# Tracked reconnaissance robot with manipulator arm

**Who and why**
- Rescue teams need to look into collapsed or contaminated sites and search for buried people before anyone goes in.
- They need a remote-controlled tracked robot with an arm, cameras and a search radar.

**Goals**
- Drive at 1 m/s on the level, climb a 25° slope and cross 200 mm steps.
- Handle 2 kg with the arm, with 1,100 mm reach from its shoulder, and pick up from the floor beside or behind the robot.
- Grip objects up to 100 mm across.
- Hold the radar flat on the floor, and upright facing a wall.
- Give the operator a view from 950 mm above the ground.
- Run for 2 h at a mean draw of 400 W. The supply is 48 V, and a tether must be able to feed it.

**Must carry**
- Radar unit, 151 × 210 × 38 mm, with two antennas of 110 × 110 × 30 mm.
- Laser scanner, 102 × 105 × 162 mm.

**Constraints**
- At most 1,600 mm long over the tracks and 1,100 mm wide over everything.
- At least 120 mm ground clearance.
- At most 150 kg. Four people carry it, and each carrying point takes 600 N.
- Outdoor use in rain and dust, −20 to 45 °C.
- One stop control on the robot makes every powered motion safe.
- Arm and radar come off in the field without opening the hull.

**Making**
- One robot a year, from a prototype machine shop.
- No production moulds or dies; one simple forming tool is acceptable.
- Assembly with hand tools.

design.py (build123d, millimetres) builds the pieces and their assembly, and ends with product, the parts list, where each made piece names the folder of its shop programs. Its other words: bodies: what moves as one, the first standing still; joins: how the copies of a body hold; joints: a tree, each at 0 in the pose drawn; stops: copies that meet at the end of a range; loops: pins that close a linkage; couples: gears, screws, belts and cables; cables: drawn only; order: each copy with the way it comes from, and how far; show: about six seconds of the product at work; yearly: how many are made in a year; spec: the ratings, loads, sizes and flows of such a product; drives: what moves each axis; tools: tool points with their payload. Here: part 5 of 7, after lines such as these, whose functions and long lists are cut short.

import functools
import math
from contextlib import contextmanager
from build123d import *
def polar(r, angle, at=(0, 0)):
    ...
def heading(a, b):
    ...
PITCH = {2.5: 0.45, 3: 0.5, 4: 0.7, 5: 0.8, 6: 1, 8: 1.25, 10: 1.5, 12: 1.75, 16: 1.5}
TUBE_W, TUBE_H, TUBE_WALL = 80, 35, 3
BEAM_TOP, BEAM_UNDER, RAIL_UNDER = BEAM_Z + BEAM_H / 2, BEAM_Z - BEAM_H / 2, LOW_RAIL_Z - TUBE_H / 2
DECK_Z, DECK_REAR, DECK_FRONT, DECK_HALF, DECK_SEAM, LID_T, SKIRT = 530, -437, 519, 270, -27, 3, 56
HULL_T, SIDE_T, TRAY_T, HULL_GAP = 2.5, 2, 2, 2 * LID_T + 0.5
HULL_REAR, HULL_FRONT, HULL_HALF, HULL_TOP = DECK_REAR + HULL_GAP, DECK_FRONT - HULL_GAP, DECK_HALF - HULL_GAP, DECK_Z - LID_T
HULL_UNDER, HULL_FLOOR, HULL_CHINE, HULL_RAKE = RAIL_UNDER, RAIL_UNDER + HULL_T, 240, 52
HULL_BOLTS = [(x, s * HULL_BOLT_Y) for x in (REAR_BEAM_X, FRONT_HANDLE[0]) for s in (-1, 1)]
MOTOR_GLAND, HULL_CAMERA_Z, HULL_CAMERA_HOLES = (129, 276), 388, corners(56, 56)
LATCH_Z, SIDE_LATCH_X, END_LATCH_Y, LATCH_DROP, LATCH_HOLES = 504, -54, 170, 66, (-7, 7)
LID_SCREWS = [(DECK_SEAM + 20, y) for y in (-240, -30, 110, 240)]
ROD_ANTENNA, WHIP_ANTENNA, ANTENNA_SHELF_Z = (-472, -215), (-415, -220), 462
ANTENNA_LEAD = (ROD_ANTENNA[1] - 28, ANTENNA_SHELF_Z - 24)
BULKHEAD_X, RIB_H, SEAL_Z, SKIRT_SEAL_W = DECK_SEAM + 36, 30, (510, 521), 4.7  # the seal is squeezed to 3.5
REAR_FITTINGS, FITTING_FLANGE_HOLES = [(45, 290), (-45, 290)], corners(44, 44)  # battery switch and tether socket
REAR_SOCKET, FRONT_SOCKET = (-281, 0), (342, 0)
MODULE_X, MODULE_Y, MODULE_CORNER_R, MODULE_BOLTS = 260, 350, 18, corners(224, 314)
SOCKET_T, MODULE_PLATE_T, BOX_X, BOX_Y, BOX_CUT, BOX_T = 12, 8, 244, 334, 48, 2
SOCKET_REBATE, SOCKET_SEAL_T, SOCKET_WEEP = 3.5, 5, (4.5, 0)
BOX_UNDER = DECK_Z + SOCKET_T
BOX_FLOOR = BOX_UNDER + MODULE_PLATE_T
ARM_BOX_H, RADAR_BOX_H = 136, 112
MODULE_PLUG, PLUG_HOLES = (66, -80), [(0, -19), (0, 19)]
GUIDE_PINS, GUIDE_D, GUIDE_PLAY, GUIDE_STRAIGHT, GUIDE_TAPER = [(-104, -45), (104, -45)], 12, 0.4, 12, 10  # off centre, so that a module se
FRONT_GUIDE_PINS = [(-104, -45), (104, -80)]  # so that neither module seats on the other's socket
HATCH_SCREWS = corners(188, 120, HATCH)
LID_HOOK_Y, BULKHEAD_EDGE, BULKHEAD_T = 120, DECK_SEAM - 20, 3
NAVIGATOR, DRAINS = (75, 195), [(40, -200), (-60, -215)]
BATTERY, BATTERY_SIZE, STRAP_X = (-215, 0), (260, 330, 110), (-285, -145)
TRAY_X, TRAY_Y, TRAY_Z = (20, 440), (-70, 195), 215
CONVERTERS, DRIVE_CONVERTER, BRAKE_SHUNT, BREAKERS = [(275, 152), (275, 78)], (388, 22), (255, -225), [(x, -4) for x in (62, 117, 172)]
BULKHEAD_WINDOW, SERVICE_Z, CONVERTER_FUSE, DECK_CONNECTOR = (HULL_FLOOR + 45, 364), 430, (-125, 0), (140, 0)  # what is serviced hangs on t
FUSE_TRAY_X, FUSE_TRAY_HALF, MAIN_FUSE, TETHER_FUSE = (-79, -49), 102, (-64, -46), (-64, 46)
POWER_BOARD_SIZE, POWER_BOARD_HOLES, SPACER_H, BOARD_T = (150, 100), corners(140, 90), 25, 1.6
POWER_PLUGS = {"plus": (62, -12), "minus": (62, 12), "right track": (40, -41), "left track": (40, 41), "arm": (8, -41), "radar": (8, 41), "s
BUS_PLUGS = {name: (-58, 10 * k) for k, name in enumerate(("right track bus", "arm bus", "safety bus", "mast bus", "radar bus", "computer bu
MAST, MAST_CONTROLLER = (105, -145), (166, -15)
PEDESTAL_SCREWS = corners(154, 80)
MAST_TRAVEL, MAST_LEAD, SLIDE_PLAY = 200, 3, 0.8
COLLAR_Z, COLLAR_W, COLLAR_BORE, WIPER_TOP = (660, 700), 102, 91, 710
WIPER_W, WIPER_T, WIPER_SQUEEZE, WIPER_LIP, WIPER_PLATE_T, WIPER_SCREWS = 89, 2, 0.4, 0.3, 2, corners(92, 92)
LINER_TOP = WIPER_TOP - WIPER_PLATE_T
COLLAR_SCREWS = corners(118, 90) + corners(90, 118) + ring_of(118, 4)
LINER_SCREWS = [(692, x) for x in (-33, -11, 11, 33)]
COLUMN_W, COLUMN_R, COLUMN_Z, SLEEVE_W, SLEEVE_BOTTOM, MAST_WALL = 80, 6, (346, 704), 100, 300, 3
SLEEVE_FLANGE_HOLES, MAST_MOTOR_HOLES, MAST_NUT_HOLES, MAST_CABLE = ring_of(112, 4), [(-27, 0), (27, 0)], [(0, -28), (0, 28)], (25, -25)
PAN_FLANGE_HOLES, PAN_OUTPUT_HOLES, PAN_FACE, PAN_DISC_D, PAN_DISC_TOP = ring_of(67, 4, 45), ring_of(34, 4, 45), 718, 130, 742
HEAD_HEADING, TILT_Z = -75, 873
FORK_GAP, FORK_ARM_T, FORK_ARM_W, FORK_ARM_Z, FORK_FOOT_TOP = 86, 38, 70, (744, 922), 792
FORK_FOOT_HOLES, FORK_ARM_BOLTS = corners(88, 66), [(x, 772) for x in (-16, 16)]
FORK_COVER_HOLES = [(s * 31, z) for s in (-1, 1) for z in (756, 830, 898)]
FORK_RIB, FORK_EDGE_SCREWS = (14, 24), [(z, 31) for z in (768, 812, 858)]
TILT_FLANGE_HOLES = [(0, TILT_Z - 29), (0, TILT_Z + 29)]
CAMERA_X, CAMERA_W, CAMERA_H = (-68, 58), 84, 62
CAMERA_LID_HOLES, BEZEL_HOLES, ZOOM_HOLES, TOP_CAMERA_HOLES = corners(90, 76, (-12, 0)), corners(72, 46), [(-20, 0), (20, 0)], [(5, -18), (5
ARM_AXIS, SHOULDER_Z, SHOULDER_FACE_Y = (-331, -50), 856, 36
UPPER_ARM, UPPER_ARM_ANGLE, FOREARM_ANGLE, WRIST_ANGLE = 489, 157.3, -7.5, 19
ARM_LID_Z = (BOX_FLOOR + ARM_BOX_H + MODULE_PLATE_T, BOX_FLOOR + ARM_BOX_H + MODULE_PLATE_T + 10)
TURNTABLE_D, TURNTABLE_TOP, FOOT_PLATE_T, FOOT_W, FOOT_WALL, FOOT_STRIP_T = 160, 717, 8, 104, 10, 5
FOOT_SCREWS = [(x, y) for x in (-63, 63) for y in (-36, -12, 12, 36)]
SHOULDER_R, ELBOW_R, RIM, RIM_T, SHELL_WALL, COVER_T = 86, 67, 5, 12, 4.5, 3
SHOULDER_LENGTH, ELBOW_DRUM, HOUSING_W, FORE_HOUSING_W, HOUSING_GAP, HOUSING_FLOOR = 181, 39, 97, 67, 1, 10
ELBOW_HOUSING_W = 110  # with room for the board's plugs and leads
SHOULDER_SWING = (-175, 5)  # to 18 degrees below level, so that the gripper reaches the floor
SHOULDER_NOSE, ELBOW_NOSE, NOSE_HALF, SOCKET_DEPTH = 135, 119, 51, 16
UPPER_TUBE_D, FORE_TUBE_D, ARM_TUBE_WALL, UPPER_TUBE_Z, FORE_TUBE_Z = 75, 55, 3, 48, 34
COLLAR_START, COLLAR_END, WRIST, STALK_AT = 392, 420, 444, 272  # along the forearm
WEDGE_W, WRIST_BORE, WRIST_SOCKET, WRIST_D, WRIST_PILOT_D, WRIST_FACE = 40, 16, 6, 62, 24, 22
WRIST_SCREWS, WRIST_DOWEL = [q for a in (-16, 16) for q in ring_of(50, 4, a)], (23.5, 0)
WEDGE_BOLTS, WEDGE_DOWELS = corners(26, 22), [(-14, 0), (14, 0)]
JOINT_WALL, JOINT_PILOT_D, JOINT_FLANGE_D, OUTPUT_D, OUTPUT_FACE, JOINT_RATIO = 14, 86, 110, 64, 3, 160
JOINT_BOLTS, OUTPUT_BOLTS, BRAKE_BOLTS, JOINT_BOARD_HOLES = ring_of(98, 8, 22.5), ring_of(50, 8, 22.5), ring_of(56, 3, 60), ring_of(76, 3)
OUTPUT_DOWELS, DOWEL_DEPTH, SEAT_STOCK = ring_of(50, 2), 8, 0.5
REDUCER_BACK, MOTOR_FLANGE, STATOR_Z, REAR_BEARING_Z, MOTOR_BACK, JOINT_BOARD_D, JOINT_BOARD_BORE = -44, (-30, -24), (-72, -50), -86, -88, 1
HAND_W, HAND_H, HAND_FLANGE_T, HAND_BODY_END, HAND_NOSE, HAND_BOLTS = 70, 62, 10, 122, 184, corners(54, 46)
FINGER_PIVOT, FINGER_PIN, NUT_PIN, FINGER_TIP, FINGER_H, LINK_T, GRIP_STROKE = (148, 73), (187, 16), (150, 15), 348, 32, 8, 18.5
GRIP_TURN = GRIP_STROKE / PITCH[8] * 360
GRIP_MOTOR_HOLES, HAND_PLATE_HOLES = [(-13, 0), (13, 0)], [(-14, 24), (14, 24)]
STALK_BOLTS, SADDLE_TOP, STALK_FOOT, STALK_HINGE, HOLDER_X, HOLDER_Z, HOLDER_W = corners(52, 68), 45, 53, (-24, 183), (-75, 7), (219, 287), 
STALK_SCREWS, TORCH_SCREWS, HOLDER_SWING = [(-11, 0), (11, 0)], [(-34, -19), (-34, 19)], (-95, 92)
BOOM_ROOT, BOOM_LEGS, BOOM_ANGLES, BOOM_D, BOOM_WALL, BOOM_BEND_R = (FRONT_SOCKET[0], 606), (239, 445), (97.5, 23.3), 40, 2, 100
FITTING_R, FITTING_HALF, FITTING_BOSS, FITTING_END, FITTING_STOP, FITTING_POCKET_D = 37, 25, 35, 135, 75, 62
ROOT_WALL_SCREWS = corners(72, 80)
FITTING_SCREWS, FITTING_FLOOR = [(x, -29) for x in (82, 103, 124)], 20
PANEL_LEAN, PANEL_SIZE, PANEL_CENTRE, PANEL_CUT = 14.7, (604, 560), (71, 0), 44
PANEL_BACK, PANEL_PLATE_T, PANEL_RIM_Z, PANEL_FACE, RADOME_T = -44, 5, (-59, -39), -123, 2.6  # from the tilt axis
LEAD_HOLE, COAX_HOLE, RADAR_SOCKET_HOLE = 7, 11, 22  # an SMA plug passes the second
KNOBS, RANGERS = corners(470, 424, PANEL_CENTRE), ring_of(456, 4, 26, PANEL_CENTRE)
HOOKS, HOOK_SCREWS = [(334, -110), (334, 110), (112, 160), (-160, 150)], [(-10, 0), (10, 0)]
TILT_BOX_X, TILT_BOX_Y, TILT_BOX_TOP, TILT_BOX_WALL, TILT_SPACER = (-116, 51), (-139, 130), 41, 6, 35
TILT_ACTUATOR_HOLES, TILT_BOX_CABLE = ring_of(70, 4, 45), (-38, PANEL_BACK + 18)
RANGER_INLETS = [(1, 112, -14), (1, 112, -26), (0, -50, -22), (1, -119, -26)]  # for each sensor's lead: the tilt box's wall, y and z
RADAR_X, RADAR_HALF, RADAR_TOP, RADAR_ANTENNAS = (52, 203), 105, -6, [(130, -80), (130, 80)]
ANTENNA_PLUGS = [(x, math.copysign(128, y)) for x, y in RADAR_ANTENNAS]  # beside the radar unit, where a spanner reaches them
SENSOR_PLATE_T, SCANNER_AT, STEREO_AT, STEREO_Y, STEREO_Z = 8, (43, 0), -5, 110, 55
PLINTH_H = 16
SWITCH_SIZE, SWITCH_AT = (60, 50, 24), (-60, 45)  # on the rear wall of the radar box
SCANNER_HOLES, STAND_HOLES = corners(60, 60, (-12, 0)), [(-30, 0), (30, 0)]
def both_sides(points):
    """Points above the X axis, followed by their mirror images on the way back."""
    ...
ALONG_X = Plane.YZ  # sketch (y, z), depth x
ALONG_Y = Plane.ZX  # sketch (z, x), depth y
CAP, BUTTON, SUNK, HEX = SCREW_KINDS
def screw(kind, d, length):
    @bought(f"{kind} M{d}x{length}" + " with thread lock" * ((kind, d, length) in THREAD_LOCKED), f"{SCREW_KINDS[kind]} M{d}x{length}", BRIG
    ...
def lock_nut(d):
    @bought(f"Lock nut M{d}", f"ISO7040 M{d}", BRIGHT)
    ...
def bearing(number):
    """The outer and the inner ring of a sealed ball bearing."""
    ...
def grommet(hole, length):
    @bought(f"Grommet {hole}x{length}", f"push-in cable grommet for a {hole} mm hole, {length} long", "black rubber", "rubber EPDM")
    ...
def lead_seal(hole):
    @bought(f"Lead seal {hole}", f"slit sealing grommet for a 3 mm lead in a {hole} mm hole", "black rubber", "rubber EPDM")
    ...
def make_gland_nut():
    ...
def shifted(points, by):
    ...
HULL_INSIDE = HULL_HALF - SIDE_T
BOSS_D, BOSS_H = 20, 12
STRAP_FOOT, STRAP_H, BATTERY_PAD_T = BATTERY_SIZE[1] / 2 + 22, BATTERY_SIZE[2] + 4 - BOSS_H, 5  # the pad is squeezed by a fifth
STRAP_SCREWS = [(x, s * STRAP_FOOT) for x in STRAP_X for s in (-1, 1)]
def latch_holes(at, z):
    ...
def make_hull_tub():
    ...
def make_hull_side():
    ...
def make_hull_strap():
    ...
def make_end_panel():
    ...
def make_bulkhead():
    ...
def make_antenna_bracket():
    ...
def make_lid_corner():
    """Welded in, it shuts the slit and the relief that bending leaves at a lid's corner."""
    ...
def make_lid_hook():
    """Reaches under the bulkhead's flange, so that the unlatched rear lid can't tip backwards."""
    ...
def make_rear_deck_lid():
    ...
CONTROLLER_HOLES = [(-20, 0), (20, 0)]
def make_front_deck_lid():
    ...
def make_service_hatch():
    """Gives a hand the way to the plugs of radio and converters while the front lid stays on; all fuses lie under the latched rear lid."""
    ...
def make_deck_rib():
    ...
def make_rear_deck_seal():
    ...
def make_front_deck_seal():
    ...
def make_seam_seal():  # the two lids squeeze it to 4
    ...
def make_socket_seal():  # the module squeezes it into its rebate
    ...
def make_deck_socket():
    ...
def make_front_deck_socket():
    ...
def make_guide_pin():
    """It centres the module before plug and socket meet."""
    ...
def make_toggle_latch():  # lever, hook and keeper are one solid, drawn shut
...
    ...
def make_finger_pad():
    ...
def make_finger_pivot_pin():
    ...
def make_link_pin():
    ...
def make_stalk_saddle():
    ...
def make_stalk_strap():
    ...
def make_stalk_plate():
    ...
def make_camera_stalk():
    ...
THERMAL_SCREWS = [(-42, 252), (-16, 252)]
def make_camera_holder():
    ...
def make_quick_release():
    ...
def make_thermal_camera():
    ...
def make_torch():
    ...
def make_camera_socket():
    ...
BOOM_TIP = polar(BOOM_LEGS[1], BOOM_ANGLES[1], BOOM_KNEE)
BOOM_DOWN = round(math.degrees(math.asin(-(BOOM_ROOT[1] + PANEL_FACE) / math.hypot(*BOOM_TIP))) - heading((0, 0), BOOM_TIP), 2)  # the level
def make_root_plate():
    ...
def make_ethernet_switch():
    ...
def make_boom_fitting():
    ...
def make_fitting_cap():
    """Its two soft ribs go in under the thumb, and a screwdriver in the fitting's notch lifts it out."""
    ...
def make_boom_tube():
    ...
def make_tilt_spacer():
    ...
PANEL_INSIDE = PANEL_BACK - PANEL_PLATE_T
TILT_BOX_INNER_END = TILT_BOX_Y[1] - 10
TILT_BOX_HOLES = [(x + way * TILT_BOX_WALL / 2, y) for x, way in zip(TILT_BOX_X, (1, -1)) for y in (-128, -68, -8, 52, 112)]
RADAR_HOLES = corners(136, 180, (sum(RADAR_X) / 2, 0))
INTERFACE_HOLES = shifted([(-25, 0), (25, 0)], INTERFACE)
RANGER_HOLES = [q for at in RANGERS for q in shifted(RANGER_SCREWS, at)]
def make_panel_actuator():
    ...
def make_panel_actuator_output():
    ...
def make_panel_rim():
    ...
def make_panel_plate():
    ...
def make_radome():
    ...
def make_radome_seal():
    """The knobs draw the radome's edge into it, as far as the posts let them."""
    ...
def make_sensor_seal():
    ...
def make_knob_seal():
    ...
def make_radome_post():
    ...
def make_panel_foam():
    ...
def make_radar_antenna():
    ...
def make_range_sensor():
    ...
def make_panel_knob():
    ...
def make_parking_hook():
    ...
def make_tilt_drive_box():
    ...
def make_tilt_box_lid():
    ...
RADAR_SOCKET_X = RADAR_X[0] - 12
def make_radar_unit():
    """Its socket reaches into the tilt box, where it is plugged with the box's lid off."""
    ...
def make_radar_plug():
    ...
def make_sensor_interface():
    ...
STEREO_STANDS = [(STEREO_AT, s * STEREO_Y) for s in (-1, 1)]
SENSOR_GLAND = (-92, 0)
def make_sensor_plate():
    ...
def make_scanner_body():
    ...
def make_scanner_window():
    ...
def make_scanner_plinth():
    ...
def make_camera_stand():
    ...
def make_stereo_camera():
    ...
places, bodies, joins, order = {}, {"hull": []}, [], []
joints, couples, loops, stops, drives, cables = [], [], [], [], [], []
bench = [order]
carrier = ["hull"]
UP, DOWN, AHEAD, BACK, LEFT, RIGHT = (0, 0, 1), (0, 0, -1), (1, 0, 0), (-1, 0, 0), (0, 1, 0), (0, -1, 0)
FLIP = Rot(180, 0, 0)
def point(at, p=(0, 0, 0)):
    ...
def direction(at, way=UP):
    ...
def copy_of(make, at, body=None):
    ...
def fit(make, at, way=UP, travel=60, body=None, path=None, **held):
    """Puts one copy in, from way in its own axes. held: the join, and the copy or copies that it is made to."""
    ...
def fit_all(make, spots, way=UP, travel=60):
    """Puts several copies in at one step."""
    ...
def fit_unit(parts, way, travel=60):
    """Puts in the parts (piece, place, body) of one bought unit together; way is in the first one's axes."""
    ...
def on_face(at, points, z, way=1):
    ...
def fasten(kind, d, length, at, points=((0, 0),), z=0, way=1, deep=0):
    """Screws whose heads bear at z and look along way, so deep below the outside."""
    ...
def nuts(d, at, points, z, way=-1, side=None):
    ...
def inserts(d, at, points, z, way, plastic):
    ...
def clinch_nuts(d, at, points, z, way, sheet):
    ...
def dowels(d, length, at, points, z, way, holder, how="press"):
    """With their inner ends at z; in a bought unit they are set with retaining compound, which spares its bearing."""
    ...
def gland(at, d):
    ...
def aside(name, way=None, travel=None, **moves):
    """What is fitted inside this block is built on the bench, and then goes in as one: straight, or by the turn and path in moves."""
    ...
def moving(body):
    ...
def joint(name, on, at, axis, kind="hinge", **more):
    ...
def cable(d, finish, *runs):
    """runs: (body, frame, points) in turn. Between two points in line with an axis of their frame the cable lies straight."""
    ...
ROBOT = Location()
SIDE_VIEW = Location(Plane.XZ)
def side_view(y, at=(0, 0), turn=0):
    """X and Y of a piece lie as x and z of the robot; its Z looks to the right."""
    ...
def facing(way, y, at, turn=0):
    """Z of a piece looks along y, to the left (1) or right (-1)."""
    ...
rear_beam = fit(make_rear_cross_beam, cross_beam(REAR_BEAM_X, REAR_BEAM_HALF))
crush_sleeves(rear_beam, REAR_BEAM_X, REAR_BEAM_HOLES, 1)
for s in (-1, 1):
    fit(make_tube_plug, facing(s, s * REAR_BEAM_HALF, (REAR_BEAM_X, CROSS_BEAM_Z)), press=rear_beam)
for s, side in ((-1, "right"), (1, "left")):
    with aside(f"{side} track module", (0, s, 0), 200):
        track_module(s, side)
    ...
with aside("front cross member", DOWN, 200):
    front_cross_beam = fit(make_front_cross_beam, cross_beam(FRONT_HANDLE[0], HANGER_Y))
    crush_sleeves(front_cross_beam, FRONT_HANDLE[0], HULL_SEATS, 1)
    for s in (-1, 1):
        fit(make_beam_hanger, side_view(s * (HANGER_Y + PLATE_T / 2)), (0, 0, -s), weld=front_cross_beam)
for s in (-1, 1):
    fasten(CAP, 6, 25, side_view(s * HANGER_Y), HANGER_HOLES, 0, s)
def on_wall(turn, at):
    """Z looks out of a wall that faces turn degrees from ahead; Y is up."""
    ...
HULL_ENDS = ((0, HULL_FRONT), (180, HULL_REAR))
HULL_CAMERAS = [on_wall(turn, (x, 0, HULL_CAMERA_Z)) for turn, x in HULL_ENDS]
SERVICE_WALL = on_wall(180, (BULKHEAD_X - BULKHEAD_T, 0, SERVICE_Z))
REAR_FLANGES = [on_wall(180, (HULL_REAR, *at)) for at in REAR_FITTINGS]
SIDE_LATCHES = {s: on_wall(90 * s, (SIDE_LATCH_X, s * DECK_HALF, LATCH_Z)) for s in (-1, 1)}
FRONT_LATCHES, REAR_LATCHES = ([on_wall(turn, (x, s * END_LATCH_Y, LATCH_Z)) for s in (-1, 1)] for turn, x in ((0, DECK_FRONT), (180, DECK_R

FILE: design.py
with aside("hull", UP, 400):
    tub = fit(make_hull_tub, ROBOT)
    for frames, points, z in ((HULL_CAMERAS, HULL_CAMERA_HOLES, 0), (REAR_FLANGES, FITTING_FLANGE_HOLES, 0), (FRONT_LATCHES + REAR_LATCHES, latch_holes(0, -LATCH_DROP), -HULL_GAP)):
        for at in frames:
            clinch_nuts(4, at, points, z - HULL_T, -1, tub)
    clinch_nuts(4, ROBOT, SHUNT_SCREWS, HULL_UNDER, -1, tub)
    with aside("fuse tray", UP, 380):
        fuse_tray = fit(make_fuse_tray, ROBOT)
        clinch_nuts(4, ROBOT, FUSE_SCREWS, TRAY_Z - TRAY_T, -1, fuse_tray)
    with aside("tray", UP, 380):
        tray = fit(make_electronics_tray, ROBOT)
        clinch_nuts(4, ROBOT, TRAY_SCREWS, TRAY_Z - TRAY_T, -1, tray)
    with aside("bulkhead", UP, 380):
        bulkhead = fit(make_bulkhead, ROBOT)
        clinch_nuts(5, ROBOT, LID_SCREWS, HULL_TOP - BULKHEAD_T, -1, bulkhead)
        for d, points in ((3, POWER_BOARD_HOLES), (4, SERVICE_SCREWS)):
            clinch_nuts(d, SERVICE_WALL, points, -BULKHEAD_T, -1, bulkhead)
    joins.extend([name, tub, "weld"] for name in (fuse_tray, tray, bulkhead, *fit_all(make_strap_boss, on_face(ROBOT, STRAP_SCREWS, HULL_FLOOR), travel=360)))
    for s, side in ((-1, "right"), (1, "left")):
        with aside(f"{side} hull side", (0, s, 0), 60):
            wall = fit(make_hull_side, side_view(s * (HULL_HALF - SIDE_T / 2)), weld=[tub, bulkhead])
            clinch_nuts(4, SIDE_LATCHES[s], latch_holes(0, -LATCH_DROP), -HULL_GAP - SIDE_T, -1, wall)
        fit(make_hull_strap, side_view(s * (HULL_HALF + HULL_T / 2)), (0, 0, -s), weld=wall)
        for turn, x in HULL_ENDS:
            fit(make_end_panel, on_wall(turn, (x, s * 160, 338)), weld=tub)
    fit(make_antenna_bracket, ROBOT, BACK, weld=tub)
    fit(make_seam_seal, ROBOT, glue=bulkhead)
    for s in (-1, 1):
        gland(facing(s, s * HULL_HALF, MOTOR_GLAND), 3)
        fit(make_gland_nut, facing(-s, s * HULL_INSIDE, MOTOR_GLAND), path=[(0, 0, 12), direction(facing(-s, 0, (0, 0)).inverse(), (0, 0, 300))])
    for make, at in zip((make_hull_camera, make_hull_camera, make_battery_switch, make_tether_socket), HULL_CAMERAS + REAR_FLANGES):
        fit(make, at)
        fasten(BUTTON, 4, 10, at, HULL_CAMERA_HOLES if make is make_hull_camera else FITTING_FLANGE_HOLES, 4)
    fit(lead_seal(LEAD_HOLE), on_wall(180, (HULL_REAR, *ANTENNA_LEAD)), travel=20, press=tub)
    joins.extend([name, tub, "press"] for name in fit_all(make_drain_valve, on_face(ROBOT, DRAINS, HULL_UNDER, -1), travel=20))
    fit(make_rod_antenna, Pos(*ROD_ANTENNA, ANTENNA_SHELF_Z))
    nuts(8, ROBOT, [ROD_ANTENNA], ANTENNA_SHELF_Z - 3)
fit_all(make_sealing_washer, on_face(ROBOT, HULL_BOLTS, HULL_FLOOR), travel=360)
fasten(CAP, 8, 50, ROBOT, HULL_BOLTS, HULL_FLOOR + 1.5, deep=360)
nuts(8, ROBOT, HULL_BOLTS, RAIL_UNDER - TUBE_H)
fit(make_battery, Pos(*BATTERY, HULL_FLOOR), travel=380)

for k, x in enumerate(STRAP_X, 1):
    with aside(f"battery strap {k}", UP, 380):
        at = Pos(x, 0, HULL_FLOOR + BOSS_H)
        fit(make_battery_pad, at * Pos(0, 0, STRAP_H - BATTERY_PAD_T), DOWN, 120, glue=fit(make_battery_strap, at))
fasten(CAP, 6, 12, ROBOT, STRAP_SCREWS, HULL_FLOOR + BOSS_H + 2, deep=360)
for make, (at, size) in zip((make_computer, make_converter_24, make_converter_12, make_contactor, make_contactor, make_radio, make_drive_converter, make_safety_relay, make_precharge_relay, *[make_branch_breaker] * 3), TRAY_UNITS):
    fit(make, Pos(*at, TRAY_Z), travel=340)
for make, at in ((make_main_fuse, MAIN_FUSE), (make_tether_fuse, TETHER_FUSE)):
    fit(make, Pos(*at, TRAY_Z) * Rot(0, 0, 90), travel=340)
fasten(CAP, 4, 8, ROBOT, TRAY_SCREWS + FUSE_SCREWS, TRAY_Z + 2, deep=330)
fit(make_brake_shunt, Pos(*BRAKE_SHUNT, HULL_FLOOR), travel=360)
fasten(CAP, 4, 8, ROBOT, SHUNT_SCREWS, HULL_FLOOR + 2, deep=360)


def hang_on_bulkhead(*parts):
    """Each of parts (piece, points, height) in one step: down into the rear bay, then forward."""
    bench[-1].append({"put": [copy_of(make, at) for make, points, z in parts for at in on_face(SERVICE_WALL, points, z)], "path": [[-80, 0, 0], [0, 0, 180]]})


hang_on_bulkhead((make_board_spacer, POWER_BOARD_HOLES, 0))
hang_on_bulkhead((make_power_board, [(0, 0)], SPACER_H))
hang_on_bulkhead((screw(CAP, 3, 8), POWER_BOARD_HOLES, SPACER_H + BOARD_T))
hang_on_bulkhead((make_converter_fuse, [CONVERTER_FUSE], 0))
hang_on_bulkhead((make_deck_lead_socket, [DECK_CONNECTOR], 0), (make_deck_lead_plug, [DECK_CONNECTOR], 0))
hang_on_bulkhead((screw(CAP, 4, 8), SERVICE_SCREWS, 2))


def deck_lid_with_socket(make, make_seal, socket, latches, end):
    lid, plug = fit(make, ROBOT), Pos(*socket, DECK_Z) * Pos(*MODULE_PLUG)
    for s in (-1, 1):
        fit(make_lid_corner, Pos(end, s * (DECK_HALF - 1.5 * LID_T), DECK_Z) * Rot(0, 0, 180 * (end < 0)) * SIDE_VIEW, AHEAD, 20, weld=lid)
    clinch_nuts(4, plug, PLUG_HOLES, -LID_T, -1, lid)
    for at in latches:
        clinch_nuts(4, at, latch_holes(0, 0), -LID_T, -1, lid)
    frame = fit(make_deck_socket if end < 0 else make_front_deck_socket, Pos(*socket, DECK_Z), weld=lid)
    fit(make_deck_rib, Pos(socket[0] - math.copysign(BOX_X / 2, socket[0]), 0, HULL_TOP), DOWN, weld=lid)
    if end < 0:
        for s in (-1, 1):
            fit(make_lid_hook, side_view(s * LID_HOOK_Y), RIGHT, weld=lid)
    else:
        clinch_nuts(4, ROBOT, HATCH_SCREWS, HULL_TOP, -1, lid)
    fit(make_seal, ROBOT, DOWN, glue=lid)
    fit(make_socket_seal, Pos(*socket, BOX_UNDER - SOCKET_REBATE), glue=frame)
    fit_all(make_guide_pin, on_face(Pos(*socket, 0), GUIDE_PINS if end < 0 else FRONT_GUIDE_PINS, BOX_UNDER - SOCKET_REBATE), travel=20)
    fit(make_module_socket, plug)
    fasten(BUTTON, 4, 10, plug, PLUG_HOLES, 3, deep=18)


def latch(at):
    fit(make_toggle_latch, at, travel=30)
    fasten(BUTTON, 4, 8, at, latch_holes(0, 0), 2)
    fasten(BUTTON, 4, 8, at, latch_holes(0, -LATCH_DROP), 2 - HULL_GAP)


def module_box(make_wall, socket, high):
    """Base, two wall halves and the top flange, welded."""
    at = Pos(*socket, 0)
    base = fit(make_module_base if socket == REAR_SOCKET else make_radar_module_base, at * Pos(0, 0, BOX_UNDER))
    left = fit(make_wall, at * Pos(0, 0, BOX_FLOOR), weld=base)
    right = fit(make_wall, at * Pos(0, 0, BOX_FLOOR) * Rot(0, 0, 180), LEFT, weld=[base, left])
    fit(make_module_flange, at * Pos(0, 0, BOX_FLOOR + high), weld=[left, right])
    return right


def module_plug(socket, high):
    at = Pos(*socket, BOX_FLOOR) * Pos(*MODULE_PLUG)
    fit(make_module_plug, at, travel=high + 40)
    fasten(BUTTON, 4, 10, at, PLUG_HOLES, 3, deep=high)


def bolt_module_down(socket):
    for x, y in MODULE_BOLTS:
        name = copy_of(screw(HEX, 8, 18), Pos(socket[0] + x, y, BOX_FLOOR))
        bench[-1].append({"put": [name], "path": [[0, 0, 24], [0, math.copysign(40, y), 0]]})


def bolt_lid_on(socket, flange_z, lid_t):
    fasten(HEX, 8, 30, Pos(*socket, 0), MODULE_BOLTS, flange_z + MODULE_PLATE_T + lid_t)
    for x, y in MODULE_BOLTS:
        fit(lock_nut(8), Pos(socket[0] + x, y, flange_z) * FLIP, path=[(0, 0, 16), (0, -math.copysign(60, y), 0)])


# ---------------------------------------------------------------- mast, camera head and deck lids
MAST_AT = Pos(*MAST, 0)
HEAD = MAST_AT * Rot(0, 0, HEAD_HEADING)
CAMERA = HEAD * Pos(0, 0, TILT_Z)
FORK_ARMS = {s: HEAD * Rot(0, 0, 90 + 90 * s) * Pos(0, -FORK_GAP / 2, 0) * SIDE_VIEW for s in (1, -1)}


def mast():
    pedestal_top = fit(make_pedestal_top, MAST_AT)
    guide = fit(make_mast_sleeve, MAST_AT, DOWN, weld=pedestal_top)
    fit(make_sleeve_flange, MAST_AT, DOWN, weld=guide)
    right = fit(make_pedestal_right_half, MAST_AT, RIGHT, 100, weld=pedestal_top)
    left = fit(make_pedestal_left_half, MAST_AT * Rot(0, 0, 180), RIGHT, 100, weld=[pedestal_top, right])
    fit(make_pedestal_foot, MAST_AT, DOWN, 260, weld=[left, right])
    button = MAST_AT * Location(STOP_BUTTON_FACE)
    fit(make_stop_contact_block, button, path=[(0, 0, -10), (0, -90, -9)])
    fit(make_stop_button, button)
    with aside("mast column", DOWN, 430):
        with moving("mast"):
            column = fit(make_mast_column, MAST_AT)
            fit(make_column_foot, MAST_AT, DOWN, weld=column)
            fit(make_column_cap, MAST_AT, weld=column)
            fit(make_mast_slide_foot, MAST_AT, DOWN)
        motor, lead_screw, nut = fit_unit([(make_mast_motor, MAST_AT, None), (make_mast_lead_screw, MAST_AT, "mast screw"), (make_mast_nut, MAST_AT, "mast")], DOWN, 260)
        with moving("mast"):
            fasten(CAP, 5, 35, MAST_AT, MAST_NUT_HOLES, MAST_NUT_Z[0], -1)
        plate = fit(make_mast_motor_plate, MAST_AT, DOWN, 100)
        fit(make_mast_conduit, MAST_AT * Pos(*MAST_CABLE), DOWN, 360, glue=plate)
        fasten(CAP, 4, 10, MAST_AT, MAST_MOTOR_HOLES, MAST_PLATE_Z[0], -1)
    fasten(CAP, 5, 10, MAST_AT, SLEEVE_FLANGE_HOLES, MAST_PLATE_Z[0], -1)
    fit(make_mast_collar, MAST_AT)
    fasten(BUTTON, 5, 12, MAST_AT, COLLAR_SCREWS, COLLAR_Z[0] + 4)
    fit(make_mast_liner, MAST_AT)
    for way in (1, -1):
        fasten(BUTTON, 3, 10, MAST_AT * Location(ALONG_Y), LINER_SCREWS, way * COLLAR_W / 2, way)
    fit(make_mast_wiper, MAST_AT * Pos(0, 0, LINER_TOP - WIPER_T + WIPER_SQUEEZE), travel=20)
    fit(make_wiper_plate, MAST_AT, travel=20)
    fasten(BUTTON, 3, 16, MAST_AT, WIPER_SCREWS, WIPER_TOP)
    joint("mast", "hull", MAST_AT * Pos(0, 0, COLLAR_Z[1]), UP, "slide", range=[0, MAST_TRAVEL])
    joint("mast screw", "hull", MAST_AT * Pos(0, 0, SLEEVE_BOTTOM), UP)
    couples.append({"follows": "mast screw", "drive": "mast", "ratio": -360 / MAST_LEAD, "between": [lead_screw, nut], "unit": True})
    stops.extend({"joint": "mast", "at": at, "between": [nut, lead_screw]} for at in (0, MAST_TRAVEL))
    drives.append({"joint": "mast", "by": [motor, lead_screw], "rated": 400, "peak": 800, "speed": 20, "brake": True})


def camera_head():
    case, output = fit_unit([(make_pan_actuator, HEAD * Rot(0, 0, -HEAD_HEADING), "mast"), (make_pan_output, HEAD, "camera pan")], UP, 80)
    with moving("mast"):
        fasten(CAP, 3, 10, MAST_AT, PAN_FLANGE_HOLES, WIPER_TOP + 4)
    joint("camera pan", "mast", HEAD * Pos(0, 0, PAN_FACE), UP, range=[-170 - HEAD_HEADING, 170 - HEAD_HEADING])
    drives.append({"joint": "camera pan", "by": [case, output], "rated": 3, "peak": 8, "speed": 90})
    with moving("camera pan"):
        fit(make_pan_disc, HEAD)
        fasten(CAP, 4, 12, HEAD, PAN_OUTPUT_HOLES, PAN_FACE + 5, deep=20)
        fit(make_fork_foot, HEAD)
        fasten(CAP, 5, 16, HEAD, FORK_FOOT_HOLES, PAN_DISC_TOP + 6, deep=45)
        for at in FORK_ARMS.values():
            arm = fit(make_fork_arm, at)
            fasten(CAP, 5, 16, at, FORK_ARM_BOLTS, 5, deep=FORK_ARM_T)
        drive_side, idle_side = (at * Pos(0, TILT_Z, 0) for at in FORK_ARMS.values())
        fit(make_tilt_bush, idle_side, press=arm)
    with moving("camera tilt"):
        with aside("camera", UP, 120):
            housing = fit(make_camera_housing, CAMERA)
            fit(make_video_encoder, CAMERA, path=[(5, 0, 0), (0, 0, 70)], glue=housing)
            fit(make_zoom_camera, CAMERA * Pos(0, 0, 3 - CAMERA_H / 2), travel=70)
            fasten(BUTTON, 3, 8, CAMERA, ZOOM_HOLES, -CAMERA_H / 2, -1)
            front, lid = CAMERA * Pos(CAMERA_X[1], 0, 0) * Location(ALONG_X), CAMERA * Pos(0, 0, CAMERA_H / 2 - 3)
            with aside("camera lid", UP, 40):
                fit(make_camera_lid, lid)
                fit(make_overview_camera, lid * Pos(0, 0, 3))
                fasten(BUTTON, 3, 8, lid, TOP_CAMERA_HOLES, 0, -1)
            fasten(BUTTON, 3, 8, lid, CAMERA_LID_HOLES, 3)
            bezel = fit(make_lens_bezel, front)
            fasten(CAP, 3, 8, front, BEZEL_HOLES, 3)
            fit(make_camera_window, front * Pos(0, 0, 9), glue=fit(make_lens_ring, front, glue=bezel))
        trunnion = fit(make_tilt_trunnion, idle_side, press=housing)
        fit(grommet(10, 19), idle_side * Pos(0, 0, 11), travel=40, press=trunnion)
    case, output = fit_unit([(make_tilt_actuator, drive_side, "camera pan"), (make_tilt_output, drive_side, "camera tilt")], UP, 60)
    with moving("camera tilt"):
        fasten(CAP, 5, 20, drive_side, z=12, deep=30)
    with moving("camera pan"):
        fasten(CAP, 3, 8, FORK_ARMS[1], TILT_FLANGE_HOLES, 8, deep=FORK_ARM_T)
        for at in FORK_ARMS.values():
            fit(make_fork_cover, at * Pos(0, 0, FORK_ARM_T))
            fasten(BUTTON, 3, 8, at, FORK_COVER_HOLES, FORK_ARM_T + 3)
            for way in (1, -1):
                fasten(BUTTON, 3, 8, at * Location(ALONG_X), FORK_EDGE_SCREWS, way * FORK_ARM_W / 2, way)
    joint("camera tilt", "camera pan", CAMERA, direction(CAMERA, RIGHT), range=[-45, 90])
    drives.append({"joint": "camera tilt", "by": [case, output], "rated": 2, "peak": 4.8, "speed": 45})


with aside("rear deck", turn={"at": [DECK_SEAM - 2, 0, HULL_TOP], "axis": list(LEFT), "angle": 2.5}, path=[[-15, 0, 0], [0, 0, 80]]):  # its hooks go under the flange first
    deck_lid_with_socket(make_rear_deck_lid, make_rear_deck_seal, REAR_SOCKET, [*REAR_LATCHES, *SIDE_LATCHES.values()], DECK_REAR)
    fit(make_whip_antenna, Pos(*WHIP_ANTENNA, DECK_Z))
    nuts(8, ROBOT, [WHIP_ANTENNA], HULL_TOP)
with aside("front deck", UP, 360):
    deck_lid_with_socket(make_front_deck_lid, make_front_deck_seal, FRONT_SOCKET, FRONT_LATCHES, DECK_FRONT)
    fit(make_navigation_unit, Pos(*NAVIGATOR, DECK_Z))
    fit(make_gland_nut, Pos(*NAVIGATOR, HULL_TOP) * FLIP)
    with aside("mast", UP, 360):
        mast()
    fasten(CAP, 5, 10, MAST_AT, PEDESTAL_SCREWS, HULL_TOP, -1)
    fit(make_mast_controller, Pos(*MAST_CONTROLLER, DECK_Z))
    fasten(CAP, 5, 12, Pos(*MAST_CONTROLLER, 0), CONTROLLER_HOLES, HULL_TOP, -1)
fasten(BUTTON, 5, 10, ROBOT, LID_SCREWS, DECK_Z)
fit(make_service_hatch, ROBOT)
fasten(BUTTON, 4, 8, ROBOT, HATCH_SCREWS, DECK_Z + 2, deep=12)
for at in (*SIDE_LATCHES.values(), *FRONT_LATCHES, *REAR_LATCHES):
    latch(at)
camera_head()


# ---------------------------------------------------------------- arm
ARM_BASE = Pos(*ARM_AXIS, 0)
SLEW = ARM_BASE * Pos(0, 0, SLEW_Z)
SHOULDER_CENTRE = (ARM_AXIS[0], SHOULDER_Z)
ELBOW_CENTRE, ELBOW_FACE_Y = polar(UPPER_ARM, UPPER_ARM_ANGLE, SHOULDER_CENTRE), SHOULDER_FACE_Y + HOUSING_GAP - ELBOW_DRUM
SHOULDER, UPPER = facing(1, SHOULDER_FACE_Y, SHOULDER_CENTRE), facing(1, SHOULDER_FACE_Y, SHOULDER_CENTRE, UPPER_ARM_ANGLE)
ELBOW_HOUSING = UPPER * Pos(UPPER_ARM, 0, 0) * Rot(0, 0, 180)
ELBOW, FORE = facing(-1, ELBOW_FACE_Y, ELBOW_CENTRE, UPPER_ARM_ANGLE), facing(-1, ELBOW_FACE_Y, ELBOW_CENTRE, FOREARM_ANGLE)
FORE_AXIS = FORE * Pos(0, 0, FORE_TUBE_Z)
HAND = FORE_AXIS * Pos(WRIST, 0, 0) * Rot(0, 0, WRIST_ANGLE) * Rot(-90, 0, 0)
COLLAR = FORE_AXIS * Pos(COLLAR_START, 0, 0) * Rot(0, 90, 0)
STALK = FORE_AXIS * Pos(STALK_AT, 0, 0) * Rot(-90, 0, 0)


def joint_drive(name, at, output_at, travel, span, speed, axis=RIGHT):
    """Reducer, motor, brake, encoder and board, built up and screwed into the housing at at."""
    spinning, on = f"{name} rotor", carrier[-1]
    with aside(f"{name} drive", direction(at, DOWN), travel):
        housing, output, wave = fit_unit([(make_reducer_housing, at, None), (make_reducer_output, output_at, name), (make_wave_generator, at, spinning)], UP)
        with moving(name):
            dowels(6, 14, output_at, OUTPUT_DOWELS, OUTPUT_FACE - DOWEL_DEPTH, 1, output, "glue")
        with aside(f"{name} rotor shaft", direction(at, DOWN), 100):  # only the inner rings are pressed, here, with the shaft's other end on the table
            with moving(spinning):
                shaft = fit(make_rotor_shaft, at)
                rotor = fit(make_joint_rotor, at, DOWN, 70, glue=shaft)
            front, rear = (fit_unit([(ring, spot, body) for ring, body in zip(bearing("6805"), (None, spinning))], UP, 50) for spot in (at * Pos(0, 0, REDUCER_BACK), at * Pos(0, 0, REAR_BEARING_Z + 7) * FLIP))
        with aside(f"{name} motor", direction(at, DOWN), 100):
            shell = fit(make_motor_housing, at)
            stator = fit(make_joint_stator, at, glue=shell)
        *_, hub = fit_unit([(make_brake_magnet, at, None), (make_brake_disc, at, spinning), (make_brake_hub, at, spinning)], DOWN, 40)
        joins.extend([[front[1], shaft, "press"], [rear[1], shaft, "press"], [front[0], housing, "glue"], [wave, shaft, "glue"], [hub, shaft, "glue"]])
        fasten(CAP, 3, 20, at, BRAKE_BOLTS, BRAKE_BACK, -1)
        fit(make_encoder_ring, at, DOWN, 20, spinning, glue=shaft)
    fasten(CAP, 5, 25, at, JOINT_BOLTS, MOTOR_FLANGE[0], -1, deep=travel - 50)
    back = at * Pos(0, 0, MOTOR_BACK) * FLIP
    fit_all(make_board_spacer, on_face(back, JOINT_BOARD_HOLES, 0), travel=travel - 75)
    with aside(f"{name} board", direction(back), travel - 100):
        fit(make_encoder_head, at, solder=fit(make_joint_board, back * Pos(0, 0, SPACER_H)))
    fasten(CAP, 3, 8, back, JOINT_BOARD_HOLES, SPACER_H + BOARD_T, deep=travel - 100)
    joint(name, on, at, axis, range=span)
    joint(spinning, on, at, axis)
    couples.append({"follows": spinning, "drive": name, "ratio": -JOINT_RATIO, "between": [wave, output], "unit": True})
    # 1.24 N m x 160 x 0.65, less 1 for the seal, gives 128, and the reducer bears a mean of 140 and a peak of 229, which the board's 12 A reach
    drives.append({"joint": name, "by": [stator, rotor], "rated": 100, "peak": 229, "speed": speed, "brake": True})


def housing_cover_on(make, at, wide, r, nose):
    fit(make, at * Pos(0, 0, wide))
    fasten(SUNK, 4, 10, at, teardrop_holes(r, nose), wide + COVER_T)


def arm_base():
    fit(make_wear_ring, SLEW * Pos(0, 0, LID_FACE), glue=fit(make_arm_box_lid, Pos(*REAR_SOCKET, ARM_LID_Z[0])))
    # The ranges are each axis' own: the controller, which reads absolute encoders, keeps the arm off the hull, its own box and the camera head
    joint_drive("arm base", SLEW, SLEW, 150, [-180, 180], 25, UP)
    with moving("arm base"):
        with aside("sealed turntable", UP, 30):
            fit(make_joint_seal, SLEW * Pos(0, 0, LID_FACE), DOWN, press=fit(make_turntable, SLEW))
        fasten(CAP, 6, 16, SLEW, OUTPUT_BOLTS, TURNTABLE_FACE)


def wrist(collar):
    """The wedge is screwed onto the collar, and the gripper's body is bolted to it from inside."""
    dowels(4, 12, COLLAR, [WRIST_DOWEL], WRIST_FACE - 7, 1, collar)
    hand = HAND * Location(ALONG_X)
    with aside("wrist", direction(COLLAR), 30):
        wedge = fit(make_wrist_wedge, COLLAR)
        dowels(4, 12, hand, WEDGE_DOWELS, -7, 1, wedge)
    fasten(CAP, 3, 12, COLLAR, WRIST_SCREWS, WEDGE_FOOT, deep=32)
    with aside("gripper body", direction(hand), 30):
        flange = fit(make_gripper_flange, HAND)
        fit(make_gripper_body, HAND, AHEAD, weld=flange)
    fasten(CAP, 5, 20, hand, WEDGE_BOLTS, HAND_FLANGE_T, deep=HAND_BODY_END)

def gripper():
    with aside("gripper head", direction(HAND, AHEAD), 100):
        head = fit(make_gripper_head, HAND)
        motor, lead_screw = fit_unit([(make_gripper_motor, HAND, None), (make_gripper_screw, HAND, "gripper screw")], BACK, 80)
        fasten(BUTTON, 3, 12, HAND * Location(ALONG_X), GRIP_MOTOR_HOLES, HAND_WALL, deep=56)
        pads, hands = [], (("left", HAND), ("right", HAND * FLIP))
        with aside("gripper nut", direction(HAND, AHEAD), 70):
            nut = fit(make_gripper_nut, HAND, body="gripper")
            for side, at in hands:
                fit(make_finger_link, at * Pos(*NUT_PIN) * Rot(0, 0, heading(NUT_PIN, FINGER_PIN)), LEFT, 40, f"{side} finger link")
                fit(make_link_pin, at * Pos(*NUT_PIN, -15), body="gripper", press=nut)
        tip_bearing = fit(make_screw_bearing, HAND, AHEAD, 30)
        for side, at in hands:
            link, finger = f"{side} finger link", f"{side} finger"
            with moving(finger):
                with aside(finger, direction(at, AHEAD), 60):
                    bone = fit(make_finger, at)
                    pads.append(fit(make_finger_pad, at, RIGHT, 20, glue=bone))
                fit(make_link_pin, at * Pos(*FINGER_PIN, -15), press=bone)
            joint(link, "gripper", at * Pos(*NUT_PIN), direction(at))
            joint(finger, "elbow", at * Pos(*FINGER_PIVOT), direction(at))
            loops.append({"between": [link, finger], "at": point(at * Pos(*FINGER_PIN)), "axis": direction(at)})
        for x, y in both_sides([FINGER_PIVOT]):
            fit(make_finger_pivot_pin, HAND * Pos(x, y, -25), press=head)
    fasten(CAP, 4, 40, HAND * Location(ALONG_X), HAND_BOLTS, HAND_BODY_END + 32, deep=32)
    for at in (HAND, HAND * FLIP):
        fit(make_gripper_end_plate, at, UP, 30)
        fasten(BUTTON, 3, 10, at * Location(ALONG_X), HAND_PLATE_HOLES, HAND_NOSE + 4)
    joints.insert(-4, {"name": "gripper", "type": "slide", "on": "elbow", "moves": "gripper", "at": point(HAND, (NUT_PIN[0], 0, 0)), "axis": direction(HAND, AHEAD)})
    joint("gripper screw", "elbow", HAND * Pos(HAND_BODY_END, 0, 0), direction(HAND, BACK), range=[0, GRIP_TURN])
    couples.append({"follows": "gripper", "drive": "gripper screw", "ratio": PITCH[8] / 360, "between": [nut, lead_screw]})
    stops.extend([{"joint": "gripper screw", "at": 0, "between": pads}, {"joint": "gripper", "at": GRIP_STROKE, "between": [nut, tip_bearing]}])
    drives.append({"joint": "gripper screw", "by": [motor, lead_screw], "rated": 0.45, "peak": 0.9, "speed": 2000})


def camera_stalk():
    fit(make_camera_socket, FORE_AXIS * Pos(STALK_AT, 0, FORE_TUBE_D / 2))
    with aside("camera stalk", direction(STALK), 60):
        fit(make_stalk_saddle, STALK)
        fit(make_stalk_plate, STALK)
        with aside("stalk", direction(STALK), 20):
            stalk = fit(make_camera_stalk, STALK)
            inserts(5, STALK, STALK_SCREWS, STALK_FOOT, -1, stalk)
        fasten(CAP, 5, 30, STALK, STALK_SCREWS, SADDLE_TOP - 10, -1, deep=20)
    fit(make_stalk_strap, STALK, DOWN, 40)
    fasten(CAP, 5, 70, STALK, STALK_BOLTS, 27, deep=130)
    nuts(5, STALK, STALK_BOLTS, -33)
    with aside("stalk camera", direction(STALK), 60), moving("stalk camera"):
        holder = fit(make_camera_holder, STALK)
        inserts(4, STALK, TORCH_SCREWS, HOLDER_Z[1], 1, holder)
        fit(make_thermal_camera, STALK, AHEAD, 80)
        fasten(BUTTON, 3, 10, STALK * SIDE_VIEW, THERMAL_SCREWS, -HOLDER_W / 2, -1)
        fit(make_torch, STALK)
        fasten(BUTTON, 4, 12, STALK, TORCH_SCREWS, HOLDER_Z[1] + 4, deep=50)
    hinge = STALK * SIDE_VIEW * Pos(*STALK_HINGE, 19)
    fit(make_quick_release, hinge)
    nuts(5, hinge, [(0, 0)], -38)
    joint("stalk camera", "elbow", hinge, direction(STALK, LEFT), range=list(HOLDER_SWING), holds_by=[holder, stalk])  # the lever draws the fork shut; it is drawn closed
    stops.extend({"joint": "stalk camera", "at": at, "between": [holder, stalk]} for at in HOLDER_SWING)


with aside("arm module", UP, 60):
    module_box(make_arm_box_wall, REAR_SOCKET, ARM_BOX_H)
    for s in (-1, 1):
        fit(make_latch_tab, Pos(0, s * (END_LATCH_Y - 24), 0), BACK, weld="Module base-1")
    module_plug(REAR_SOCKET, ARM_BOX_H)
    with aside("turntable", UP, 170):
        arm_base()
    bolt_lid_on(REAR_SOCKET, BOX_FLOOR + ARM_BOX_H, ARM_LID_Z[1] - ARM_LID_Z[0])
    with moving("arm base"):
        with aside("shoulder", UP, 40):
            plate = fit(make_foot_plate, ARM_BASE * Pos(0, 0, TURNTABLE_TOP))
            fit(make_foot_upstand, ARM_BASE * Pos(0, 0, TURNTABLE_TOP + FOOT_PLATE_T), weld=plate)
            sides = [fit(make_foot_side, SHOULDER * Pos(x, 0, 0), RIGHT, weld=plate) for x, _ in FOOT_COVER_HOLES]
            end = fit(make_foot_end, SHOULDER, weld=[plate, *sides])
            drum = fit(make_shoulder_drum, SHOULDER, RIGHT, weld=[*sides, end])
            fit(make_wear_ring, SHOULDER, glue=fit(make_drum_face, SHOULDER, weld=drum))
            fit(grommet(18, 6), SHOULDER * Pos(0, SHOULDER_R, DRUM_CABLE_Z) * Location(ALONG_Y), travel=15, press=drum)
        fit_all(make_foot_strip, on_face(ARM_BASE, sorted({(x, 0) for x, _ in FOOT_SCREWS}), TURNTABLE_TOP + FOOT_PLATE_T), travel=20)
        fasten(CAP, 5, 25, ARM_BASE, FOOT_SCREWS, TURNTABLE_TOP + FOOT_PLATE_T + FOOT_STRIP_T)
        joint_drive("shoulder", SHOULDER, UPPER, SHOULDER_LENGTH + 20, list(SHOULDER_SWING), 14)
        fit(make_shoulder_cover, SHOULDER * Pos(0, 0, -SHOULDER_LENGTH), DOWN)
        fasten(SUNK, 4, 10, SHOULDER, SHOULDER_COVER_RING + FOOT_COVER_HOLES, -SHOULDER_LENGTH - COVER_T, -1)
    with moving("shoulder"):
        with aside("upper arm", LEFT, 40):
            root = fit(make_shoulder_housing, UPPER)
            tube_copy = fit(make_upper_arm_tube, UPPER * Pos(0, 0, UPPER_TUBE_Z), AHEAD, weld=root)
            knee = fit(make_elbow_housing, ELBOW_HOUSING, BACK, weld=tube_copy)
            fit(make_wear_ring, ELBOW, glue=fit(make_elbow_drum, ELBOW, weld=knee))
            fit(make_joint_seal, UPPER, DOWN, press=root)
        fasten(CAP, 6, 16, UPPER, OUTPUT_BOLTS, HOUSING_FLOOR, deep=HOUSING_W)
        housing_cover_on(make_large_teardrop_cover, UPPER, HOUSING_W, SHOULDER_R, SHOULDER_NOSE)
        joint_drive("elbow", ELBOW, FORE, ELBOW_DRUM + ELBOW_HOUSING_W + 20, [0, UPPER_ARM_ANGLE - FOREARM_ANGLE], 16.5)
        housing_cover_on(make_small_teardrop_cover, ELBOW_HOUSING, ELBOW_HOUSING_W, ELBOW_R, ELBOW_NOSE)
    with moving("elbow"):
        with aside("forearm", RIGHT, 120):
            root = fit(make_forearm_housing, FORE)
            tube_copy = fit(make_forearm_tube, FORE_AXIS, AHEAD, weld=root)
            wrist(fit(make_wrist_collar, COLLAR, weld=tube_copy))
            gripper()
            camera_stalk()
            fit(make_joint_seal, FORE, DOWN, press=root)
        fasten(CAP, 6, 16, FORE, OUTPUT_BOLTS, HOUSING_FLOOR, deep=FORE_HOUSING_W)
        housing_cover_on(make_small_teardrop_cover, FORE, FORE_HOUSING_W, ELBOW_R, ELBOW_NOSE)
bolt_module_down(REAR_SOCKET)


# ---------------------------------------------------------------- radar and sensor modules
ROOT_FACE_Y = BOX_Y / 2 - BOX_T
BOOM_Y = ROOT_FACE_Y + OUTPUT_FACE + FITTING_BOSS
TILT_CENTRE = (BOOM_ROOT[0] + BOOM_TIP[0], BOOM_ROOT[1] + BOOM_TIP[1])
ROOT, BOOM = facing(1, ROOT_FACE_Y, BOOM_ROOT), side_view(BOOM_Y, BOOM_ROOT)
ROOT_FITTING, TIP_FITTING = side_view(BOOM_Y, BOOM_ROOT, BOOM_ANGLES[0]), side_view(BOOM_Y, TILT_CENTRE, BOOM_ANGLES[1] + 180)
PANEL = Pos(TILT_CENTRE[0], 0, TILT_CENTRE[1]) * Rot(0, -90 - PANEL_LEAN, 0)
TILT_DRIVE_AT = PANEL * Pos(0, TILT_BOX_INNER_END, 0) * Location(ALONG_Y)
ETHERNET_SWITCH = on_wall(0, (FRONT_SOCKET[0] - BOX_X / 2 + BOX_T, SWITCH_AT[0], BOX_FLOOR + SWITCH_AT[1]))
SENSORS = Pos(*FRONT_SOCKET, BOX_FLOOR + RADAR_BOX_H + MODULE_PLATE_T + SENSOR_PLATE_T)


def boom_fitting(at, bolts, length, way, travel):
    fitting = fit(make_boom_fitting, at, way, travel)
    fasten(CAP, 6, length, at, bolts, FITTING_FLOOR, -1, deep=2 * FITTING_HALF)
    fit(make_fitting_cap, at * Pos(0, 0, -FITTING_HALF) * FLIP, press=fitting)
    return fitting


def radar_panel():
    rim = fit(make_panel_rim, PANEL)
    plate = fit(make_panel_plate, PANEL, DOWN, glue=rim)
    box = fit(make_tilt_drive_box, PANEL)
    fit(grommet(RADAR_SOCKET_HOLE, 6), PANEL * Pos(TILT_BOX_X[1] - TILT_BOX_WALL, *TILT_BOX_CABLE) * Rot(0, -90, 0), travel=20, press=box)
    fasten(SUNK, 3, 12, PANEL, TILT_BOX_HOLES, PANEL_INSIDE, -1)
    output_at = facing(1, TILT_BOX_INNER_END, TILT_CENTRE, BOOM_ANGLES[1] + 180)
    case, output = (copy_of(*part) for part in ((make_panel_actuator, TILT_DRIVE_AT), (make_panel_actuator_output, output_at, "boom")))
    bench[-1].append({"put": [case, output], "path": [[0, -20, 0], direction(PANEL, (0, 0, 100))]})
    fasten(SUNK, 4, 16, TILT_DRIVE_AT, TILT_ACTUATOR_HOLES, 10)
    with moving("boom"):
        dowels(6, 50, output_at, OUTPUT_DOWELS, 13 - DOWEL_DEPTH, 1, output, "glue")
    fit(make_sensor_interface, PANEL, travel=100)
    fit(make_radar_unit, PANEL, path=[(20, 0, 0), (0, 0, 100)])
    for k, at in enumerate(on_face(PANEL, HOOKS, PANEL_BACK), 1):
        with aside(f"parking hook {k}", direction(PANEL), 100):
            inserts(4, at, HOOK_SCREWS, 0, -1, fit(make_parking_hook, at))
    fasten(SUNK, 4, 12, PANEL, RADAR_HOLES + INTERFACE_HOLES + [q for at in HOOKS for q in shifted(HOOK_SCREWS, at)], PANEL_INSIDE, -1)
    fit_all(make_range_sensor, on_face(PANEL, RANGERS, PANEL_INSIDE), DOWN)
    fasten(BUTTON, 3, 10, PANEL, RANGER_HOLES, PANEL_BACK)
    for at in on_face(PANEL, RADAR_ANTENNAS, PANEL_INSIDE):
        fit(make_radar_antenna, at, DOWN, glue=plate)
    for hole, points in ((LEAD_HOLE, RANGERS), (COAX_HOLE, ANTENNA_PLUGS)):
        joins.extend([name, plate, "press"] for name in fit_all(lead_seal(hole), on_face(PANEL, points, PANEL_BACK), travel=15))
    for wall, y, z in RANGER_INLETS:
        fit(lead_seal(LEAD_HOLE), PANEL * Pos(TILT_BOX_X[wall], y, z) * Rot(0, 180 * wall - 90, 0), travel=12, press=box)
    fit(make_radar_plug, PANEL * Pos(RADAR_SOCKET_X, *TILT_BOX_CABLE) * Rot(0, -90, 0), path=[(0, 0, 15), (100, 0, 0)])
    fit(make_tilt_box_lid, PANEL * Pos(0, 0, TILT_BOX_TOP))
    fasten(BUTTON, 3, 8, PANEL, TILT_BOX_HOLES, TILT_BOX_TOP + 2)
    fit(make_radome_seal, PANEL, DOWN, 90, glue=plate)
    layer = plate
    for z in (PANEL_INSIDE, PANEL_INSIDE - 20):
        layer = fit(make_panel_foam, PANEL * Pos(0, 0, z), DOWN, 90, glue=layer)
    with aside("radome", direction(PANEL, DOWN), 90):
        shell = fit(make_radome, PANEL)
        for at in on_face(PANEL, KNOBS, 0):
            fit(make_radome_post, at, travel=90, glue=shell)
        joins.extend([name, shell, "press"] for name in fit_all(make_sensor_seal, on_face(PANEL, RANGERS, PANEL_FACE + RADOME_T), travel=90))
    fit_all(make_knob_seal, on_face(PANEL, KNOBS, PANEL_BACK))
    fit_all(make_panel_knob, [at * Rot(0, 0, 35) for at in on_face(PANEL, KNOBS, PANEL_BACK)])
    drives.append({"joint": "panel tilt", "by": [case, output], "rated": 24, "peak": 54, "speed": 15, "brake": True})


def sensor_module():
    fit(make_sensor_plate, SENSORS * Pos(0, 0, -SENSOR_PLATE_T))
    gland(SENSORS * Pos(*SENSOR_GLAND), 4)
    fit(make_scanner_plinth, SENSORS * Pos(*SCANNER_AT))
    scanner = SENSORS * Pos(*SCANNER_AT, PLINTH_H)
    fit_unit([(make_scanner_body, scanner, None), (make_scanner_window, scanner, None)], UP)
    fasten(CAP, 5, 30, scanner, SCANNER_HOLES, -PLINTH_H - SENSOR_PLATE_T, -1)
    for at, turn in zip(on_face(SENSORS, STEREO_STANDS, 0), (0, 180)):
        fit(make_camera_stand, at * Rot(0, 0, turn))
        fasten(BUTTON, 5, 10, at, STAND_HOLES, 3)
        fit(make_stereo_camera, at * Pos(0, 0, STEREO_Z))
        fasten(CAP, 5, 10, at, STAND_HOLES, STEREO_Z - 3, -1)


with aside("radar module", UP, 60):
    wall = module_box(make_radar_box_wall, FRONT_SOCKET, RADAR_BOX_H)
    fit(make_blanking_plate, facing(-1, -BOX_Y / 2, BOOM_ROOT), weld=wall)
    module_plug(FRONT_SOCKET, RADAR_BOX_H)
    fit(make_ethernet_switch, ETHERNET_SWITCH, path=[(0, 0, 20), (0, RADAR_BOX_H, 0)], glue=wall)
    with aside("boom root", path=[[0, -50, 0], [0, 0, 140]]):
        fit(make_root_plate, ROOT)
        joint_drive("boom", ROOT, facing(1, ROOT_FACE_Y, BOOM_ROOT, BOOM_ANGLES[0]), 150, [BOOM_DOWN, 10], 15)
    fasten(SUNK, 6, 20, Pos(*FRONT_SOCKET, 0), ROOT_PLATE_SCREWS, BOX_UNDER, -1)
    fasten(BUTTON, 5, 12, ROOT, ROOT_WALL_SCREWS, BOX_T)
    with moving("boom"):
        fitting = boom_fitting(ROOT_FITTING, OUTPUT_BOLTS, 25, DOWN, 40)
        boom = fit(make_boom_tube, BOOM, (*polar(1, BOOM_ANGLES[0]), 0), 80, clamp=fitting)
        fasten(CAP, 5, 16, ROOT_FITTING, FITTING_SCREWS, 6, deep=12)
        with aside("radar panel", direction(TIP_FITTING, BACK), 80):
            with moving("panel tilt"):
                radar_panel()
            fit(make_tilt_spacer, TIP_FITTING * Pos(0, 0, FITTING_BOSS), DOWN)
            joins.append([boom_fitting(TIP_FITTING, OUTPUT_BOLTS[::2], 60, DOWN, 40), boom, "clamp"])
        fasten(CAP, 5, 16, TIP_FITTING, FITTING_SCREWS, 6, deep=12)
    joint("panel tilt", "boom", TIP_FITTING, RIGHT, range=[-45, 55])
bolt_module_down(FRONT_SOCKET)
with aside("sensor module", UP, 30):
    sensor_module()
bolt_lid_on(FRONT_SOCKET, BOX_FLOOR + RADAR_BOX_H, SENSOR_PLATE_T)


# ---------------------------------------------------------------- cables
JACKET, RED_LEAD, GREY_LEAD, WHITE_LEAD, CYAN_LEAD = "black rubber", "#d02a22 plastic", "grey plastic", "white plastic", "#35b8c8 plastic"
TERMINAL_H, JOINT_PLUG_H = 9, 16.5  # the second is a mated JST VH
IN_BORE = {6: (0, -3.6), 5: (-3.2, 2.6), 4: (3, 3), 3: (0, -3.6)}  # where each size of cable lies in a hollow shaft


def in_hull(*points):
    return "hull", ROBOT, points


def rising(at, z, by=14):
    """Straight up from a terminal."""
    return (*at, z), (*at, z + by)


def top_of(unit, high, dx=0, dy=0):
    return rising(shifted([(dx, dy)], unit)[0], TRAY_Z + high)


def on_bulkhead(at, high, dx=0, dy=0):
    """Straight back from a terminal in the rear bay."""
    return [tuple(point(SERVICE_WALL, (at[0] + dx, at[1] + dy, high + by))) for by in (0, 14)]


def power_plug(name, dx=0, dy=0):
    return on_bulkhead({**POWER_PLUGS, **BUS_PLUGS}[name], SPACER_H + BOARD_T + TERMINAL_H, dx, dy)


def forward(start, y):
    """From a terminal on the bulkhead down and through its window, at y."""
    x, from_y, z = start[1]
    low = BULKHEAD_WINDOW[1] - 26
    return [*start, (x - 20, (2 * from_y + y) / 3, z - 22), *[(x - 18, y, low + 32)] * (z > SERVICE_Z - 20), (BULKHEAD_X - 30, y, low), (BULKHEAD_X + 16, y, low)]


def beside_battery(s, z):
    """From the rear wall forward along a side of the hull, so that the battery lifts out freely."""
    return [(x, s * y, z) for x, y in ((-358, 150), (-310, 210), (-140, 210))]


def breaker_way(k, way):
    """Way 0 is a breaker's inlet."""
    return top_of(BREAKERS[k], BREAKER_H, 0, 32 - 16 * way)


def jumper(d, finish, start, end, *between):
    cable(d, finish, in_hull(*start, *(between or [(*((a + b) / 2 for a, b in zip(start[0][:2], end[0][:2])), max(start[1][2], end[1][2]) + 24)]), *end[::-1]))


def under_socket(socket, dx, dy):
    x, y = shifted([MODULE_PLUG], socket)[0]
    return rising((x + dx, y + dy), DECK_Z - 12, -25)


def behind_wall(at, deep, dy=0, dz=0):
    """From a terminal of a fitting in the rear wall."""
    return [(HULL_REAR + deep + by, at[0] + dy, at[1] + dz) for by in (0, 8)]


def battery_pole(y):
    return rising((BATTERY[0] + BATTERY_SIZE[0] / 2 - 22, y), HULL_FLOOR + BATTERY_SIZE[2] + 14)
